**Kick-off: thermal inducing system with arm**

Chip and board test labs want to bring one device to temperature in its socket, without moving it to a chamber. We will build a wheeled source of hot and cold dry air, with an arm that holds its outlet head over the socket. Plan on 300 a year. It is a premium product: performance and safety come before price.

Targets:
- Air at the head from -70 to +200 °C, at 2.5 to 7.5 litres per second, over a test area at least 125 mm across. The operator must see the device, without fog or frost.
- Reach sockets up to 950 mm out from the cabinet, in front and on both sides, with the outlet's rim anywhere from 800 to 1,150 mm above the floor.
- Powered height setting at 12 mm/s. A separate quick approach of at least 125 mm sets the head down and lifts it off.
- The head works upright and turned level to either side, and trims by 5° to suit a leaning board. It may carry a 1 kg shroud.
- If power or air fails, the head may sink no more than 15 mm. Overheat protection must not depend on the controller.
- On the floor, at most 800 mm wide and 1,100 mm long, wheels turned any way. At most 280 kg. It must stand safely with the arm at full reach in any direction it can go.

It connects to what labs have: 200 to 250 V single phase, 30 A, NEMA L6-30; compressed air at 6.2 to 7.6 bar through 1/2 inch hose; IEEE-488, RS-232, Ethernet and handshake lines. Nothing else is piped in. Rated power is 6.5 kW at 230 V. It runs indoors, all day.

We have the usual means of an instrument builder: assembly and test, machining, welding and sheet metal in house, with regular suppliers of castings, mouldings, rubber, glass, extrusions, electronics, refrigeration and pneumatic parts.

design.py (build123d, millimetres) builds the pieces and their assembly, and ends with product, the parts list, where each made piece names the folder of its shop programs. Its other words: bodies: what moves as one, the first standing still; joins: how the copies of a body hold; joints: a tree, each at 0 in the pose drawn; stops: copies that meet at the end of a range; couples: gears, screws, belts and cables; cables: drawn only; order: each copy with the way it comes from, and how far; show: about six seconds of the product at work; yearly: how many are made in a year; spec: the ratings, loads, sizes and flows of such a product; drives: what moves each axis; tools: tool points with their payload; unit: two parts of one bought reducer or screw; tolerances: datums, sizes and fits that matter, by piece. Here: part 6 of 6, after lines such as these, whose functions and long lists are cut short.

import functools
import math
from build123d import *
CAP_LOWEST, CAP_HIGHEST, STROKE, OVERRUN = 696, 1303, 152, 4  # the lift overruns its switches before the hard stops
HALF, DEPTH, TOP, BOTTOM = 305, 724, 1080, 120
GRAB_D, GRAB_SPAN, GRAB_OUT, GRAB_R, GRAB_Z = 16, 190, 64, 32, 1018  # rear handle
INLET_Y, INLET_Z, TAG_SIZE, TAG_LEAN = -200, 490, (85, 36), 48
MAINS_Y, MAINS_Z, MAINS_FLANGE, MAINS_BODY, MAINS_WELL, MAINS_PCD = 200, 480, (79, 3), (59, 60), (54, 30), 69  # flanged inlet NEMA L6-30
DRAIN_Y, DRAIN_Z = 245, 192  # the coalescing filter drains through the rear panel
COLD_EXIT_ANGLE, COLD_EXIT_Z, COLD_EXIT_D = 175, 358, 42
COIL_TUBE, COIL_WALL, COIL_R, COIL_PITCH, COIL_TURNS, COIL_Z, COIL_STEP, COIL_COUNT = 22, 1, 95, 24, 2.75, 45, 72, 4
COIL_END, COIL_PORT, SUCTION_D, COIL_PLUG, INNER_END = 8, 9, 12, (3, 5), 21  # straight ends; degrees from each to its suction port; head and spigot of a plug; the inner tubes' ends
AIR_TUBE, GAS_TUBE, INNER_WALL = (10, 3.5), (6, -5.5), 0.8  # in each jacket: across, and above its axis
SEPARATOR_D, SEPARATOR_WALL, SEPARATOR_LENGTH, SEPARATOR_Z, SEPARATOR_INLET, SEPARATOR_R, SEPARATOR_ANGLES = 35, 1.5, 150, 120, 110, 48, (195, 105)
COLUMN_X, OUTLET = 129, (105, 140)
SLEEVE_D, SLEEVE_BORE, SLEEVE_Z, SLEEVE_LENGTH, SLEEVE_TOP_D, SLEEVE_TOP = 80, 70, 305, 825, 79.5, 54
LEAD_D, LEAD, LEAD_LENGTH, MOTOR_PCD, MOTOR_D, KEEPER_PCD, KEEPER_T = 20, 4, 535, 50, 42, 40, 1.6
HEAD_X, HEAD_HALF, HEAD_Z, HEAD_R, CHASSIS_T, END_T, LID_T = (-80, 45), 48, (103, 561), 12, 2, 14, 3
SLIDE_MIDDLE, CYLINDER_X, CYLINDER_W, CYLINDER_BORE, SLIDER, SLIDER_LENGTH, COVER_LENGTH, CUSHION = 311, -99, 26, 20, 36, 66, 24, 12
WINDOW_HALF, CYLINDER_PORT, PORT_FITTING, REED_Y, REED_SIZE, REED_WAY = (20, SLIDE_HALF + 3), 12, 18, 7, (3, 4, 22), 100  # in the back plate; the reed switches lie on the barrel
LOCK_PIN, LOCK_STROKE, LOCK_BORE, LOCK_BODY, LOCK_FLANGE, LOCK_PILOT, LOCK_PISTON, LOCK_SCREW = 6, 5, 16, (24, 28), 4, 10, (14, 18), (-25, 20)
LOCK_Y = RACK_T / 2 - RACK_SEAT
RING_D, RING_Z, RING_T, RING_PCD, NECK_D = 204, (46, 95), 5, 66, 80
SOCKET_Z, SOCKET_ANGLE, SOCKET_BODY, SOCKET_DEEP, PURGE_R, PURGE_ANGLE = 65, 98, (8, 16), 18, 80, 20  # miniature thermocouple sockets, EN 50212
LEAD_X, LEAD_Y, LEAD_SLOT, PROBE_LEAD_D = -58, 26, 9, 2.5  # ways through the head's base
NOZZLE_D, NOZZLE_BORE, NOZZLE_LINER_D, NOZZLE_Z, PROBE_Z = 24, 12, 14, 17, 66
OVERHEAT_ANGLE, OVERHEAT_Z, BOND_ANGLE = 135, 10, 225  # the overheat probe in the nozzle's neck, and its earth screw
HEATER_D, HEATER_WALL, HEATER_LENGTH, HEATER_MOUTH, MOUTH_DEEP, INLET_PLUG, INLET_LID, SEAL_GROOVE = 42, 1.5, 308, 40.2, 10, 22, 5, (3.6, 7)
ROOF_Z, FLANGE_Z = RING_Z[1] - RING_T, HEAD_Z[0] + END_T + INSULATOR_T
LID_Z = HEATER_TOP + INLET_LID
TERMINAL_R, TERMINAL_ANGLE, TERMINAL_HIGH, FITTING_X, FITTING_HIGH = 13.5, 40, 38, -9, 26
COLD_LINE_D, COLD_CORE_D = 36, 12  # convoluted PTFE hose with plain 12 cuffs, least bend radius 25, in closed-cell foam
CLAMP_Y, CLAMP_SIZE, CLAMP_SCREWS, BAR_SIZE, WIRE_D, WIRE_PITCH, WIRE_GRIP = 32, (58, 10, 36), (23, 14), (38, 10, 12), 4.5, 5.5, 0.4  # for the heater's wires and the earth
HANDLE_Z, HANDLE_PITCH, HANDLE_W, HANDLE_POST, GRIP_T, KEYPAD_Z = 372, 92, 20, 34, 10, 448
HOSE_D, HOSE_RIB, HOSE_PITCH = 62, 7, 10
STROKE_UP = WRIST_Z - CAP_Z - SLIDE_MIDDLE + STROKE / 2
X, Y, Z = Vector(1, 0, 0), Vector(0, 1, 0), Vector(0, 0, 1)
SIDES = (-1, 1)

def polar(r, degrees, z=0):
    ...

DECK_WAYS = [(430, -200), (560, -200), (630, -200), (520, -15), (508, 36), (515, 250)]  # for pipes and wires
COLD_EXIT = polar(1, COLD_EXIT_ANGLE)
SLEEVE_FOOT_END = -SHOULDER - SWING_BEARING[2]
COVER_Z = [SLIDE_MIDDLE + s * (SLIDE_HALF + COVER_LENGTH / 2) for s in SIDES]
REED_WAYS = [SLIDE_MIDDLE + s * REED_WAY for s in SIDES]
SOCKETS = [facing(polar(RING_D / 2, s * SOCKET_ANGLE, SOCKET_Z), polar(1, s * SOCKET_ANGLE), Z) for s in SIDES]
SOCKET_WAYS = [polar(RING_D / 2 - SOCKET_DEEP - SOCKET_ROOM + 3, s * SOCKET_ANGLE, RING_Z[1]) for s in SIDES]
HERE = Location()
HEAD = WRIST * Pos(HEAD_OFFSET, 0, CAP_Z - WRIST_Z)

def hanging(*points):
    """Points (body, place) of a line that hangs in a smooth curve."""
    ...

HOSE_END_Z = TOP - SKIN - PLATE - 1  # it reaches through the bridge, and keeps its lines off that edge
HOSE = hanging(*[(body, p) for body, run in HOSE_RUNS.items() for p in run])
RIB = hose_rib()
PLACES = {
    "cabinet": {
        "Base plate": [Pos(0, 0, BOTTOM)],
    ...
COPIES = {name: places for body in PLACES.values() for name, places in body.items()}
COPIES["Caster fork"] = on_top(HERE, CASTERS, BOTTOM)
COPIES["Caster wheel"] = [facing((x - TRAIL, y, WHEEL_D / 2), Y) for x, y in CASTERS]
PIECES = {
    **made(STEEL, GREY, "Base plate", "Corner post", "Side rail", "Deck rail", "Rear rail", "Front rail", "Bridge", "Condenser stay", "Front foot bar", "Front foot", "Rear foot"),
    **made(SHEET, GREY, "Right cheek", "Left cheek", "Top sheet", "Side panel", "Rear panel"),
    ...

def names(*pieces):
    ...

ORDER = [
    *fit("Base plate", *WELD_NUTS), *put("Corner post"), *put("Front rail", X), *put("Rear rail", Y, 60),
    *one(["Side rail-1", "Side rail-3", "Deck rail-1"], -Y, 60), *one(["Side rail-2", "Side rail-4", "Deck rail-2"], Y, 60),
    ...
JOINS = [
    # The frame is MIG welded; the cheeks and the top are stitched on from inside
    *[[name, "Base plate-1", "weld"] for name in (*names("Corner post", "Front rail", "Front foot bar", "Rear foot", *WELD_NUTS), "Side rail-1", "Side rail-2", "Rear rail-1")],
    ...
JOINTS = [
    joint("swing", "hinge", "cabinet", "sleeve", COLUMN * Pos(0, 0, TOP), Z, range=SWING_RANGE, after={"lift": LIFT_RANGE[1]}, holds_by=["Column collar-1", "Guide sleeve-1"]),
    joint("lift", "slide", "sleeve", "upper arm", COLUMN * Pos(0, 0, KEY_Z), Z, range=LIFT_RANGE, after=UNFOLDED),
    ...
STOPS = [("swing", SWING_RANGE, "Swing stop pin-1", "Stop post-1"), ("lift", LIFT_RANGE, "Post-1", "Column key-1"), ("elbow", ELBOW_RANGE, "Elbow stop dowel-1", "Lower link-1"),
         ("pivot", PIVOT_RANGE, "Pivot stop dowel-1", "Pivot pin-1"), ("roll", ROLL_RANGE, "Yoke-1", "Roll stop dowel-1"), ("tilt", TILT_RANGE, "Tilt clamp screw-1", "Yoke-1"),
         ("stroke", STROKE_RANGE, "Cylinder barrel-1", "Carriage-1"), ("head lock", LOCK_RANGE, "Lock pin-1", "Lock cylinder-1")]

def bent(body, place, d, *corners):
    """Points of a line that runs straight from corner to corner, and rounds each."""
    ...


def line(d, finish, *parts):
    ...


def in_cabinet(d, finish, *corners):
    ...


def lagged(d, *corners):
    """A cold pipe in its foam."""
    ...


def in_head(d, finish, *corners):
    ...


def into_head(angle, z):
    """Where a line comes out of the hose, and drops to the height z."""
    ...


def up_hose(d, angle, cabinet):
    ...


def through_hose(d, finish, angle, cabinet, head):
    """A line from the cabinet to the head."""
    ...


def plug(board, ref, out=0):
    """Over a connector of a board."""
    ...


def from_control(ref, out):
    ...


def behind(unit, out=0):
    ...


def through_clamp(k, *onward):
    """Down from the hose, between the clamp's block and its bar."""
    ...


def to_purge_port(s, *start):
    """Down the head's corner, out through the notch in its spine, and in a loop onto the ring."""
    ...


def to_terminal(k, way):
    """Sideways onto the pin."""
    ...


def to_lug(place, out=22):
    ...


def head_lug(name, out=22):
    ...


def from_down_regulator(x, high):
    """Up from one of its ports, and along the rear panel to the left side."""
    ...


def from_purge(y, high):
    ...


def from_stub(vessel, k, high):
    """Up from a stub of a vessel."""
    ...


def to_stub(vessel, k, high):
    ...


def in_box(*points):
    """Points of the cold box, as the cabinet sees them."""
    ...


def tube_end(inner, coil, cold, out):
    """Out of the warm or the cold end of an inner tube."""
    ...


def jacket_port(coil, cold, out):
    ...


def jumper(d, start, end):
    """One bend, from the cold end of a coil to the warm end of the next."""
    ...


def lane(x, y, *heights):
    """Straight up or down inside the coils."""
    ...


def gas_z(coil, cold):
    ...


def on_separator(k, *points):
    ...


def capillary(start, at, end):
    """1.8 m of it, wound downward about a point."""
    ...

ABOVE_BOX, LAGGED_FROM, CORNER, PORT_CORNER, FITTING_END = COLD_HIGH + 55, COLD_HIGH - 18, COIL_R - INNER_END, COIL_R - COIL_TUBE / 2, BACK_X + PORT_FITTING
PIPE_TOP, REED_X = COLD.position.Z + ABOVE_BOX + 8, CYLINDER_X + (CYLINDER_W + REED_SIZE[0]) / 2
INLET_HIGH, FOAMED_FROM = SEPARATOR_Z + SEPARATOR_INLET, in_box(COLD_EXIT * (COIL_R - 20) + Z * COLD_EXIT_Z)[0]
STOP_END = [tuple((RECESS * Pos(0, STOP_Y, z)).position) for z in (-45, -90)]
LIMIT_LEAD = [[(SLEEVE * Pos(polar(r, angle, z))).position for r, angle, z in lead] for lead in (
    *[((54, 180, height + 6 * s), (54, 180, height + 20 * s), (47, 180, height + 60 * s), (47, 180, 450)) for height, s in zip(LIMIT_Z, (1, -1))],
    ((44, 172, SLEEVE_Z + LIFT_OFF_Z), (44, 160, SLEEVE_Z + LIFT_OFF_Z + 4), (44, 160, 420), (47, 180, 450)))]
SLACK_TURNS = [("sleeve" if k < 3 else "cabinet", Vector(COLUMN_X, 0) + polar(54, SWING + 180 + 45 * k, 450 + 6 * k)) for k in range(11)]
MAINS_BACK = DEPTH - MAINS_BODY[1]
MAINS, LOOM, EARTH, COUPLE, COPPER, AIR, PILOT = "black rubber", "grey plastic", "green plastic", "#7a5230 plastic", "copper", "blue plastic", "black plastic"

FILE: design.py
# Rails
#   200-250 V 30 A: power inlet, breaker, main contactor, then two branch breakers of 20 A. Heater and transformer together draw 29 to 29.5 A at most over that range,
#     and 26 A for long, since the chiller rests above 125 C; on a circuit that may carry only 24 A for long, it rests above 60 C. The main contactor holds itself through the stop button and the power switch, and stays off once it has dropped.
#     Both legs of this supply are live, so each breaker has two poles, and the control circuit and the fans have a fuse in each leg.
#   Heater branch, 12 to 15 A straight from the mains: heater contactor (both poles), heater relay, heater. In series with this contactor's coil lie the pressure switch,
#     the flow sensor's contact and the overheat cut-out, which reads a probe of its own just under the element. No mains passes the junction block.
#   230 V from the transformer, at the terminal strip: chiller contactor (15 A: both compressors, and four fans behind their fuses), power supply (1 A).
#     The cut-out switches of both refrigerant circuits lie in series with the chiller contactor's coil.
#   24 V 12 A from the power supply: computer with touchscreen and drive (2 A), control board (7 A at most), overheat cut-out. 3.3 V 0.5 A is made on the control board.
#     Without it the lift locks itself, the head valve shuts both ports, and the lock valve vents. The lock's pin then falls into the rack within one pitch, 10,
#     so the stop button halts both drives, and the head can't sink as its cylinder leaks.
#   Earth: from the power inlet to studs on the base plate and the rear panel, in each mains cable, and from the terminal strip through the hose to the head's base,
#     and from there to the nozzle's flange and the stud in the head's cover.
# Control board
#   J1 24 V in. J2 lift motor, from an H-bridge that ramps it and chops at 5.4 A, through a thermal breaker of 2 A. Each limit switch, and the lift-off switch at J9, blocks the bridge's input for its direction.
#   J3 flow valve (pulsed), both coils of the head valve, lock valve, dryer valves, both contactors and the heater relay, from low-side switches.
#   J4 limit switches, cylinder reed switches and keypad; the three PNP switches come in through dividers with clamps. J5 RS-232 to the computer. J6 thermocouple board.
#   J7 flow sensor, and second contacts of the pressure switches.
# Thermocouple board: J1 to the control board, J2 air, type T and type K couples.
CABLES = [
    line(HOSE_D - HOSE_RIB, "black plastic", HOSE),
    line(HOSE_RIB, "black plastic", RIB),
    # In the hose: the cold line, and round it the heater's two wires, earth, the overheat couple, the other couples, signals, the cylinder's two tubes, the lock's tube and the purge
    line(COLD_LINE_D, "white foam", bent("cabinet", HERE, COLD_LINE_D - 3, FOAMED_FROM, (*OUTLET, FOAMED_FROM.Z), (*OUTLET, HOSE_END_Z - 2)), HOSE,
         bent("head", HEAD, COLD_LINE_D, *[(FITTING_X, 0, LID_Z + FITTING_HIGH + up) for up in (4, 0)])),
    through_hose(WIRE_D, MAINS, 297, [(430, -175, 775), (430, -215, 775), (430, -215, 1050), (200, -215, 1050), (200, 62, 1050)], through_clamp(1, 489, *to_terminal(1, Y))),
    through_hose(WIRE_D, MAINS, 271, [(415, -130, 685), (415, -225, 685), (415, -225, 1040), (193, -225, 1040), (193, 56, 1040), (115, 75, 1040)],
                 through_clamp(0, 483, (0, 36, 483), (32, 22, 484), *to_terminal(0, X))),
    through_hose(WIRE_D, EARTH, 245, [(580, -115, 670), (580, -222, 670), (580, -238, 1030), (400, -238, 1030), (66, -190, 1030), (66, 50, 1030)],
                 through_clamp(-1, 503, (-44, 22, 460), (-46, 14, 230), (-54, -8, 175), *head_lug("Head", 14))),
    through_hose(3, COUPLE, 219, [(396, -145, 860), (396, -160, 860), (396, -160, 1023), (59, -142, 1023), (59, 70, 1023)], [529, (-64, 12, 529)]),
    through_hose(5, COUPLE, 193, [plug("Thermocouple board", "J2"), plug("Thermocouple board", "J2", 54), (408, -150, 1016), (52, -150, 1016), (52, 95, 1016)], [521, (-64, 3, 521)]),
    through_hose(5, LOOM, 167, [*from_control("J4", 40), (plug("Control board", "J4")[0], -135, 1008), (44, -135, 1008), (44, 145, 1008)], [528, (-64, -8, 528)]),
    through_hose(4, PILOT, 141, [(234, 234, 273), (234, 262, 273), (170, 262, 273), (170, 262, 1015), (75, 200, 1015)], [510, (-56, 0, COVER_Z[1] + 22), (-58, 0, COVER_Z[1]), (FITTING_END, 0, COVER_Z[1])]),
    through_hose(4, PILOT, 115, [*from_down_regulator(702, 536), (162, 268, 536), (162, 268, 1025), (100, 205, 1025)],
                 [500, (-43, -16, 480), (-43, -2, 420), (-43, 0, COVER_Z[0]), (FITTING_END, 0, COVER_Z[0])]),
    through_hose(4, PILOT, 89, [(328, 234, 215), (328, 266, 215), (146, 264, 215), (146, 264, 1045), (108, 200, 1045)],
                 [500, (-42, -26, 474), (-46, -24, 420), (-56, LOCK_Y, 380), (-56, LOCK_Y, SLIDE_MIDDLE + LOCK_BODY[0] / 2)]),
    line(4, PILOT, up_hose(4, 63, [*from_purge(-4, 522), (672, 262, 522), (180, 262, 522), (180, 254, 1035), (128, 200, 1035)]), to_purge_port(-1, *into_head(63, 525), (-30, -36, 502), (-66, -36, 470))),
    # The purge branches to the cap's other port, and to the top of the heater, where it keeps the housing and the terminals dry
    line(4, PILOT, to_purge_port(1, (-66, -36, 420), (-64, -14, 400), (-62, 18, 390), (-66, 36, 365))),
    in_head(4, PILOT, (-23, -28, 513), (-10, -32, 502), (8, -24, 490)),
    in_head(2.5, EARTH, *head_lug("Heater", 10)[::-1], (-56, -8, 140), (-56, -12, 122), head_lug("Head")[1]),
    # The cover's earth lead is long enough to lift the cover off
    in_head(2.5, EARTH, *head_lug("Cover", 34)[::-1], (-45, -25, 250), (-47, -22, 160), (-60, -14, 134), head_lug("Head", 8)[0], head_lug("Head")[1]),
    # From the junction block in the head
    *[in_head(2, PILOT, (-71, s * 19, 515), (-71, s * 19, 495), (-56, s * 33, 440), (-56, s * 33, 190), (-56, s * LEAD_Y, 150), (-56, s * LEAD_Y, 97), (-58, s * 50, 96.5), (-26, s * 74, 97),
              SOCKET_WAYS[s > 0] + Z * 8, SOCKET_WAYS[s > 0] + Z * (SOCKET_Z - RING_Z[1]), (SOCKETS[s > 0] * Pos(0, 0, -SOCKET_DEEP)).position) for s in SIDES],
    in_head(2, COUPLE, (-71, -6, 515), (-71, -6, 460), (-71, 0, 420), (-71, 0, 260), (-71, -8, 200), (-64, -6, 140), (LEAD_X, 0, 124), (LEAD_X, 0, PROBE_Z), (-24, 0, PROBE_Z)),
    in_head(2, COUPLE, (-71, 15, 515), (-71, 15, 220), (-50, 22, 180), *[polar(HEATER_D / 2 + out, OVERHEAT_ANGLE, FLANGE_Z + OVERHEAT_Z) for out in (28, 12)]),
    *[in_head(1.5, LOOM, (-69, y, 515), (-69, y, z + 16), (-69, REED_Y, z), (REED_X, REED_Y, z), (REED_X, REED_Y, SLIDE_MIDDLE + s * (STROKE + REED_SIZE[2]) / 2)) for s, y, z in zip(SIDES, (11, 5), REED_WAYS)],
    in_head(2, LOOM, (-64, -18, 524), (-54, -22, 524), (-36, -40, 524), (25, -36, 510), (39, -16, 496), (39, 0, KEYPAD_Z + 25), (HEAD_X[1], 0, KEYPAD_Z + 25)),
    # Mains
    in_cabinet(10, MAINS, (MAINS_BACK, MAINS_Y, MAINS_Z), (625, MAINS_Y, MAINS_Z), (625, 112, MAINS_Z), (679, 112, MAINS_Z)),
    in_cabinet(4, EARTH, (MAINS_BACK, 215, 465), (645, 215, 465), (660, 230, 400), *to_lug(COPIES["Earth lug"][0])),
    in_cabinet(4, EARTH, (MAINS_BACK, 215, 495), (645, 215, 495), (645, 215, 560), (690, 125, 560), *to_lug(COPIES["Earth lug"][1], 40)),
    in_cabinet(10, MAINS, (679, 88, 470), (630, 88, 470), (630, -200, 470), (630, -200, 731), (630, -139, 731)),
    in_cabinet(8, MAINS, (592, -139, 795), (592, -180, 795), (538, -180, 846), (538, -145, 846)),
    in_cabinet(8, MAINS, (522, -145, 826), (522, -200, 826), (560, -200, 760), (567, -196, 690), (567, -196, 450), (567, 70, 450), (567, 70, 299)),
    in_cabinet(10, MAINS, (584, 70, 299), (584, 70, 472), (553, -200, 472), (553, -200, 663), (553, -115, 663)),
    in_cabinet(7, MAINS, (535, -115, 655), (535, -165, 655), (522, -165, 731), (522, -139, 731)),
    in_cabinet(7, MAINS, (498, -145, 826), (498, -170, 826), (476, -170, 780), (476, -170, 680), (445, -180, 631), (445, -130, 631)),
    in_cabinet(4.5, MAINS, (445, -130, 685), (445, -195, 685), (445, -195, 735), (445, -175, 735)),
    in_cabinet(6, MAINS, (525, -100, 655), (480, -100, 655), (465, -100, 613), (395, -100, 613), (290, -100, 655), (290, -100, 693)),
    in_cabinet(8, MAINS, (505, -139, 795), (505, -225, 795), (438, -204, 650), (438, -204, 560), (400, -262, 480), (400, -262, 268), (365, -262, 268)),
    in_cabinet(7, MAINS, (540, -139, 795), (540, -170, 795), (515, -245, 775), (424, -206, 660), (424, -206, 540), (500, -240, 460), (565, -216, 400), (565, -216, 282)),
    in_cabinet(5, MAINS, (600, -125, 840), (600, -256, 840), (430, -230, 720), (430, -192, 655), (430, -192, 575), (200, -255, 540), (135, -262, 470), (100, -245, 470)),
    *[in_cabinet(4, MAINS, (100, y, 458), (100, y + side, 458), (100, y + side, 272), (100, y, 272)) for y, side in ((-246, -16), (246, 16))],
    in_cabinet(4, MAINS, (100, -160, 544), (100, -160, 570), (72, -100, 570), (72, 100, 570), (100, 160, 570), (100, 160, 544)),
    *[in_cabinet(4, MAINS, (x, -139, 797), (x, y, 797), (to, y, 824), (to, -125, 824)) for x, y, to in ((620, -165, 620), (530, -156, 600))],
    in_cabinet(5, MAINS, (620, -125, 840), (620, -266, 840), (20, -240, 830), behind("Power switch", 50), behind("Power switch")),
    in_cabinet(5, MAINS, behind("Power switch"), behind("Power switch", 30), (-30, -170, 800), (-30, 150, 800), *STOP_END[::-1]),
    # 24 V and signals
    in_cabinet(5, LOOM, (240, -100, 793), (240, -100, 830), (240, -135, 850), *from_control("J1", 40)[::-1]),
    in_cabinet(5, LOOM, (340, -100, 793), (340, -100, 812), (460, -100, 812), (460, -100, 880), (480, -100, 880)),
    in_cabinet(3, LOOM, (348, -106, 793), (348, -106, 848), (386, -106, 848)),
    in_cabinet(4, LOOM, *from_control("J5", 30), (330, -126, 985), (460, -110, 985), (460, -110, 950), (480, -110, 950)),
    in_cabinet(4, LOOM, *from_control("J6", 30), plug("Thermocouple board", "J1", 30), plug("Thermocouple board", "J1")),
    in_cabinet(7, LOOM, (640, -110, 900), (665, -110, 900), (665, -170, 900), behind("Remote ports")),
    in_cabinet(7, LOOM, (560, -110, 983), (560, -110, 1045), (60, -110, 1045), (30, -70, 900), behind("Touchscreen", 60), behind("Touchscreen")),
    *[in_cabinet(5, LOOM, (x, -120, 983), (x, -120, z), (30, y, z - 10), (30, y, 850), behind(unit, 40), behind(unit))
      for x, y, z, unit in ((590, -124, 1060, "Front ports"), (620, -175, 1067, "Disc drive"))],
    in_cabinet(3, MAINS, *from_control("J2", 22), (285, -95, 866), (285, -95, 845)),  # one of the lift motor's wires, to its breaker and back
    line(6, MAINS, bent("cabinet", HERE, 6, *from_control("J2", 70), (178, -150, 860), (178, -150, 520), (178, -95, 400), (129, -95, 131), (129, -26, 131)),
         [["sleeve", Vector(COLUMN_X, 0, SLEEVE_Z + SLEEVE_FOOT_END - 118), Z]]),
    *[line(3, LOOM, bent("sleeve", HERE, 3, *lead)) for lead in LIMIT_LEAD],
    line(4, LOOM, hanging(*SLACK_TURNS), bent("cabinet", HERE, 4, (178, -70, 540), (178, -120, 590), (178, -120, 935), *from_control("J4", 25)[::-1])),
    in_cabinet(3, LOOM, (178, -120, 900), *from_control("J9", 25)[::-1]),
    in_cabinet(6, LOOM, *from_control("J3", 60), (170, -185, 850), (170, -185, 575), (212, -100, 575), (212, 212, 575), (212, 212, 380), (238, 216, 350), (238, 216, 322)),
    in_cabinet(3, LOOM, (258, 207, 308), (282, 207, 308), (282, 207, 236), (258, 207, 236)),
    in_cabinet(3, LOOM, (258, 222, 300), (300, 222, 300), (328, 218, 285), (328, 218, 264)),
    in_cabinet(4, LOOM, (258, 214, 318), (302, 211, 318), (302, 211, 203), (282, 211, 203)),
    in_cabinet(4, LOOM, *from_control("J3", 45), (370, -150, 820), (422, -190, 810), (422, -190, 778), (422, -175, 778)),
    *[in_cabinet(4, LOOM, *from_control("J3", 35), (190, -130, 870), (190, -60, 870), (260, -60, z), (x, -60, z), (x, y, z), (543, y, 666)) for x, y, z in ((546, 90, 700), (540, 190, 720))],
    in_cabinet(5, LOOM, *from_control("J7", 80), (163, -176, 820), (163, -176, 565), (225, -100, 565), (225, 244, 565), (286, 252, 500), (286, 258, 330), (372, 262, 262), (392, 266, 161), (392, 248, 161)),
    in_cabinet(3, LOOM, (225, 70, 565), *to_stub("Oil separator", 3, 500)),
    # The heater contactor's coil: control board, overheat cut-out, coil, pressure switch, flow sensor's contact
    in_cabinet(3, LOOM, *from_control("J3", 52), (380, -165, 845), (412, -165, 845), (412, -145, 845)),
    in_cabinet(3, LOOM, (390, -145, 830), (390, -185, 830), (390, -185, 631), (430, -165, 631), (430, -130, 631)),
    in_cabinet(3, LOOM, (415, -130, 631), (415, -150, 631), (420, -195, 625), (420, -195, 585), (234, -100, 585), (234, 234, 585), (277, 243, 500), (277, 246, 330), (350, 242, 268), (392, 222, 268),
               (392, 222, 240)),
    in_cabinet(3, LOOM, (400, 216, 210), (400, 216, 179)),
    # The chiller contactor's coil: control board, the cut-out switch of each circuit, coil
    in_cabinet(3, LOOM, *from_control("J3", 68), (184, -195, 845), (184, -195, 556), (260, -60, 556), (260, 60, 500), *to_stub("Oil separator", 3, 420)),
    in_cabinet(3, LOOM, *from_stub("Oil separator", 3, 400), *to_stub("Receiver-drier", 2, 400)),
    in_cabinet(3, LOOM, *from_stub("Receiver-drier", 2, 570), (558, -211, 570), (558, -211, 710), (540, -165, 731), (540, -139, 731)),
    # Air: inlet, coalescing filter, dryer, dust filter, regulator, flow valve, flow sensor, the four air tubes, cold line
    in_cabinet(12, AIR, (702, INLET_Y, INLET_Z), (660, INLET_Y, INLET_Z), (660, -100, 545), (660, 150, 545), (560, 235, 545), (430, 226, 545), (430, 226, 471)),
    in_cabinet(6, PILOT, (416, 226, 318), (416, 226, 275), (490, 284, 235), (630, 284, 205), (665, DRAIN_Y, DRAIN_Z), (DEPTH - 16, DRAIN_Y, DRAIN_Z)),
    in_cabinet(10, AIR, (402, 226, 471), (402, 226, 565), (508, 250, 565), (508, 250, 650), (512, 200, 690), (520, 190, 640), (520, 190, 623)),
    in_cabinet(10, AIR, (543, 170, 616), (543, 110, 616)),

    in_cabinet(10, AIR, (519, 140, 941), (503, 150, 935), (503, 200, 880), (522, 250, 800), (522, 250, 510), (470, 250, 510), (344, 246, 510), (344, 236, 471)),
    in_cabinet(20, "brass", (303, 226, 450), (271, 226, 450)),  # a double nipple G1/2
    in_cabinet(10, AIR, (217, 226, 450), (180, 226, 450), (180, 218, 161), (243, 218, 161)),
    in_cabinet(10, AIR, (293, 216, 161), (365, 216, 161)),
    in_cabinet(10, AIR, (419, 216, 161), (478, 216, 161), (478, 190, 520), (170, 190, 520), (170, 222, 1045), *lane(-24, -38, ABOVE_BOX, 47), *in_box((40, -92, 47)), *tube_end(AIR_TUBE, 0, 0, 71)[::-1]),
    *[jumper(AIR_TUBE[0], tube_end(AIR_TUBE, k, 1, CORNER), tube_end(AIR_TUBE, k + 1, 0, CORNER)) for k in range(COIL_COUNT - 1)],
    in_cabinet(10, COPPER, *tube_end(AIR_TUBE, 3, 1, 69), *in_box(Z * (COLD_EXIT_Z - 15) - COLD_EXIT * 72, Z * COLD_EXIT_Z), FOAMED_FROM),
    # From the regulator's inlet to the head valve, the pressure switch, the lock valve and the purge valve; the head valve's down port passes the down regulator
    in_cabinet(4, PILOT, (264, 240, 471), (264, 240, 490), (198, 256, 490), (198, 256, 292), (198, 225, 273), (217, 225, 273)),
    in_cabinet(4, PILOT, (198, 256, 320), (208, 250, 300), (208, 250, 244), (360, 250, 244), (360, 216, 225), (377, 216, 225)),
    in_cabinet(4, PILOT, (296, 250, 244), (296, 224, 215), (313, 224, 215)),
    in_cabinet(4, PILOT, (271, 222, 273), (292, 222, 273), (292, 268, 290), (292, 268, 529), *from_down_regulator(686, 529)[::-1]),
    in_cabinet(4, PILOT, *from_purge(4, 529), (676, 256, 529), (264, 262, 529), (264, 240, 486)),
    # Refrigerant: main compressor, oil separator, condenser, filter-drier, subcooler; the oil goes back to the suction line, and the tank stands between the two sides
    in_cabinet(10, COPPER, (300, -135, 485), (300, -135, 530), *to_stub("Oil separator", 0, 530)),
    in_cabinet(8, COPPER, *from_stub("Oil separator", 2, 545), (150, 103, 588), (43, 103, 588), (43, 103, 555)),
    in_cabinet(8, COPPER, (43, -103, 555), (43, -103, 588), (195, -90, 588), *to_stub("Filter-drier", 1, 500)),
    in_cabinet(8, COPPER, *from_stub("Filter-drier", 0, 400), (280, -12, 400), (460, -12, 400), *to_stub("Subcooler", 3, 400)),
    in_cabinet(3, COPPER, *from_stub("Oil separator", 1, 470), (320, 106, 470), (340, -60, 505), (360, -135, 500)),
    in_cabinet(3, COPPER, *from_stub("Expansion tank", 0, 540), (404, -45, 540), (423, -62, 540)),
    in_cabinet(6, COPPER, *from_stub("Expansion tank", 1, 490), from_stub("Oil separator", 0, 490)[1]),
    # The cascade. The mixture cools in coil 1, and separator 1 takes out what has condensed; its vapour cools in coil 2 on its way to separator 2, whose vapour condenses in coils 3 and 4
    lagged(6, *from_stub("Subcooler", 2, 450), *[(*DECK_WAYS[3], z) for z in (450, PIPE_TOP)], *lane(-16, 16, ABOVE_BOX + 8, LAGGED_FROM)),
    in_cabinet(6, COPPER, *lane(-16, 16, LAGGED_FROM, gas_z(0, 0)), *in_box((60, -76, gas_z(0, 0))), *tube_end(GAS_TUBE, 0, 0, 55)[::-1]),
    *[in_cabinet(6, COPPER, *tube_end(GAS_TUBE, k, 1, 42), *lane(62, -62, gas_z(k, 1)), *lane(*at, gas_z(k, 1), INLET_HIGH), *on_separator(k, (0, -out, SEPARATOR_INLET), (0, -SEPARATOR_D / 2, SEPARATOR_INLET)))
      for k, at, out in ((0, (26, -66), 48), (1, (36, -50), 60))],
    *[in_cabinet(6, COPPER, *on_separator(k, (0, 0, SEPARATOR_LENGTH + 3), (0, 0, over - SEPARATOR_Z)), *lane(*at, over, gas_z(k + 1, 0)), *lane(66, -64, gas_z(k + 1, 0)), *tube_end(GAS_TUBE, k + 1, 0, 42)[::-1])
      for k, at, over in ((0, (68, -30), 300), (1, (56, -32), 322))],
    jumper(GAS_TUBE[0], tube_end(GAS_TUBE, 2, 1, CORNER), tube_end(GAS_TUBE, 3, 0, CORNER)),
    # Each liquid expands through a capillary into the jackets: that of separator 1 above coil 2, that of separator 2 above coil 3, the last above coil 4. All boils down through them to the compressor
    *[in_cabinet(6, COPPER, *on_separator(k, (0, 0, -3), (0, 0, -12))) for k in range(2)],
    *[capillary(on_separator(k, (0, 0, -12), (0, 0, -24)), on_separator(k, (0, 0, -30))[0], [*lane(*at, 54, high), *in_box((6.6, -6.6, high))])
      for k, at in enumerate(((-5, 3), (8, 76))) for high in [COIL_Z + (k + 2) * COIL_STEP - 3]],
    in_cabinet(6, COPPER, *tube_end(GAS_TUBE, 3, 1, 42), *lane(62, -70, gas_z(3, 1)), *lane(48, -58, gas_z(3, 1))),
    capillary([*lane(48, -58, gas_z(3, 1)), *lane(42, -44, 312)], lane(24, 24, 314)[0], [*lane(66, 30, 290), *lane(62, -8, 330), *jacket_port(3, 1, 45)[1:], jacket_port(3, 1, 20)[1]]),
    in_cabinet(SUCTION_D, COPPER, *jacket_port(3, 1, 20)),
    *[jumper(SUCTION_D, jacket_port(k, 1, PORT_CORNER), jacket_port(k + 1, 0, PORT_CORNER)) for k in range(COIL_COUNT - 1)],
    in_cabinet(SUCTION_D, COPPER, *jacket_port(0, 0, 12), *lane(24, 24, COIL_Z, LAGGED_FROM)),
    lagged(SUCTION_D, *lane(24, 24, LAGGED_FROM, ABOVE_BOX + 8), *[(*DECK_WAYS[4], z) for z in (PIPE_TOP, 540)], (360, -135, 540), (360, -135, 485)),
    # The auxiliary circuit cools the subcooler: compressor, condenser, receiver-drier, capillary, subcooler
    in_cabinet(8, COPPER, (535, -115, 415), (535, -115, 545), (190, -215, 545), (150, -215, 590), (43, -215, 590), (43, -215, 555)),
    in_cabinet(6, COPPER, (43, 215, 555), (43, 215, 585), (140, 130, 575), (310, 130, 550), *to_stub("Receiver-drier", 0, 480)),
    capillary([*from_stub("Receiver-drier", 1, 425), (310, 150, 425), (440, 150, 425), (470, 115, 420), (510, 112, 420)], (494, 152, 420), [(518, 240, 385), (560, 244, 385), *to_stub("Subcooler", 1, 385)]),
    lagged(8, *from_stub("Subcooler", 0, 505), (595, -115, 505), (595, -115, 415)),
]

product = {
    "name": "Thermal inducing system with manipulator arm",
    "yearly": 300,
    "pieces": PIECES,
    "bodies": {**{body: names(*pieces) for body, pieces in PLACES.items()}, **{f"{part} {k}": [f"Caster {part}-{k}"] for part in ("fork", "wheel") for k in range(1, 5)}},
    "joins": JOINS,
    "joints": JOINTS,
    "stops": [{"joint": name, "at": at, "between": list(between)} for name, ends, *between in STOPS for at in ends],
    "couples": [{"follows": "lift screw", "drive": "lift", "ratio": -360 / LEAD, "between": ["Lead screw-1", "Lead nut-1"], "unit": True}],
    # 2.5 N m on a lead of 4 at 30% efficiency; 20 bore at 6.2 bar, less friction; the lock's spring, and its piston against it
    "drives": [{"joint": "lift", "by": ["Lift motor-1", "Lift motor shaft-1"], "rated": 1000, "peak": 1800, "speed": 12},
               {"joint": "stroke", "by": ["Cylinder slider-1", "Cylinder barrel-1"], "rated": 170, "peak": 190, "speed": 100},
               {"joint": "head lock", "by": ["Lock cylinder-1", "Lock pin-1"], "rated": 10, "peak": 90, "speed": 100}],
    "tolerances": {"together": [["Column key", "Guide sleeve"]]},
    "tools": [{"on": "Nozzle-1", "at": (HEAD * Pos(0, 0, NOZZLE_Z)).position, "payload_kg": 1}],
    "cables": CABLES,
    "order": ORDER,
    "show": [{"move": {"stroke": STROKE_UP, "lift": 120}, "seconds": 1},
             {"move": {"head lock": LOCK_STROKE}, "seconds": 0.2},
             {"move": {"swing": 60, "elbow": 45, "pivot": 30}, "seconds": 1.5},
             {"move": {"roll": 25, "tilt": 5}, "seconds": 0.7},
             {"move": {"roll": 0, "tilt": 0, "lift": 0}, "seconds": 1},
             {"move": {"head lock": 0}, "seconds": 0.2},
             {"move": {"stroke": STROKE_UP - STROKE}, "seconds": 1},
             {"move": {"stroke": STROKE_UP}, "seconds": 1}],
    "spec": {"size": [991, None, None], "grams": 240000, "volts": 230, "watts": 6500, "hot": {"Heater element-1": 350},
             "loads": [{"in": "Dryer tower-1", "bar": 7.6}, {"in": "Separator shell-1", "bar": 29}, {"on": "Rear handle-1", "newtons": 250, "way": [0, 0, -1], "at": [DEPTH + GRAB_OUT, 0, GRAB_Z]}],
             "flows": [{"of": "air", "bar": 1, "in": (HEAD * Pos(FITTING_X, 0, LID_Z + FITTING_HIGH - 3)).position, "out": (HEAD * Pos(0, 0, NOZZLE_Z + 3)).position}]},
}
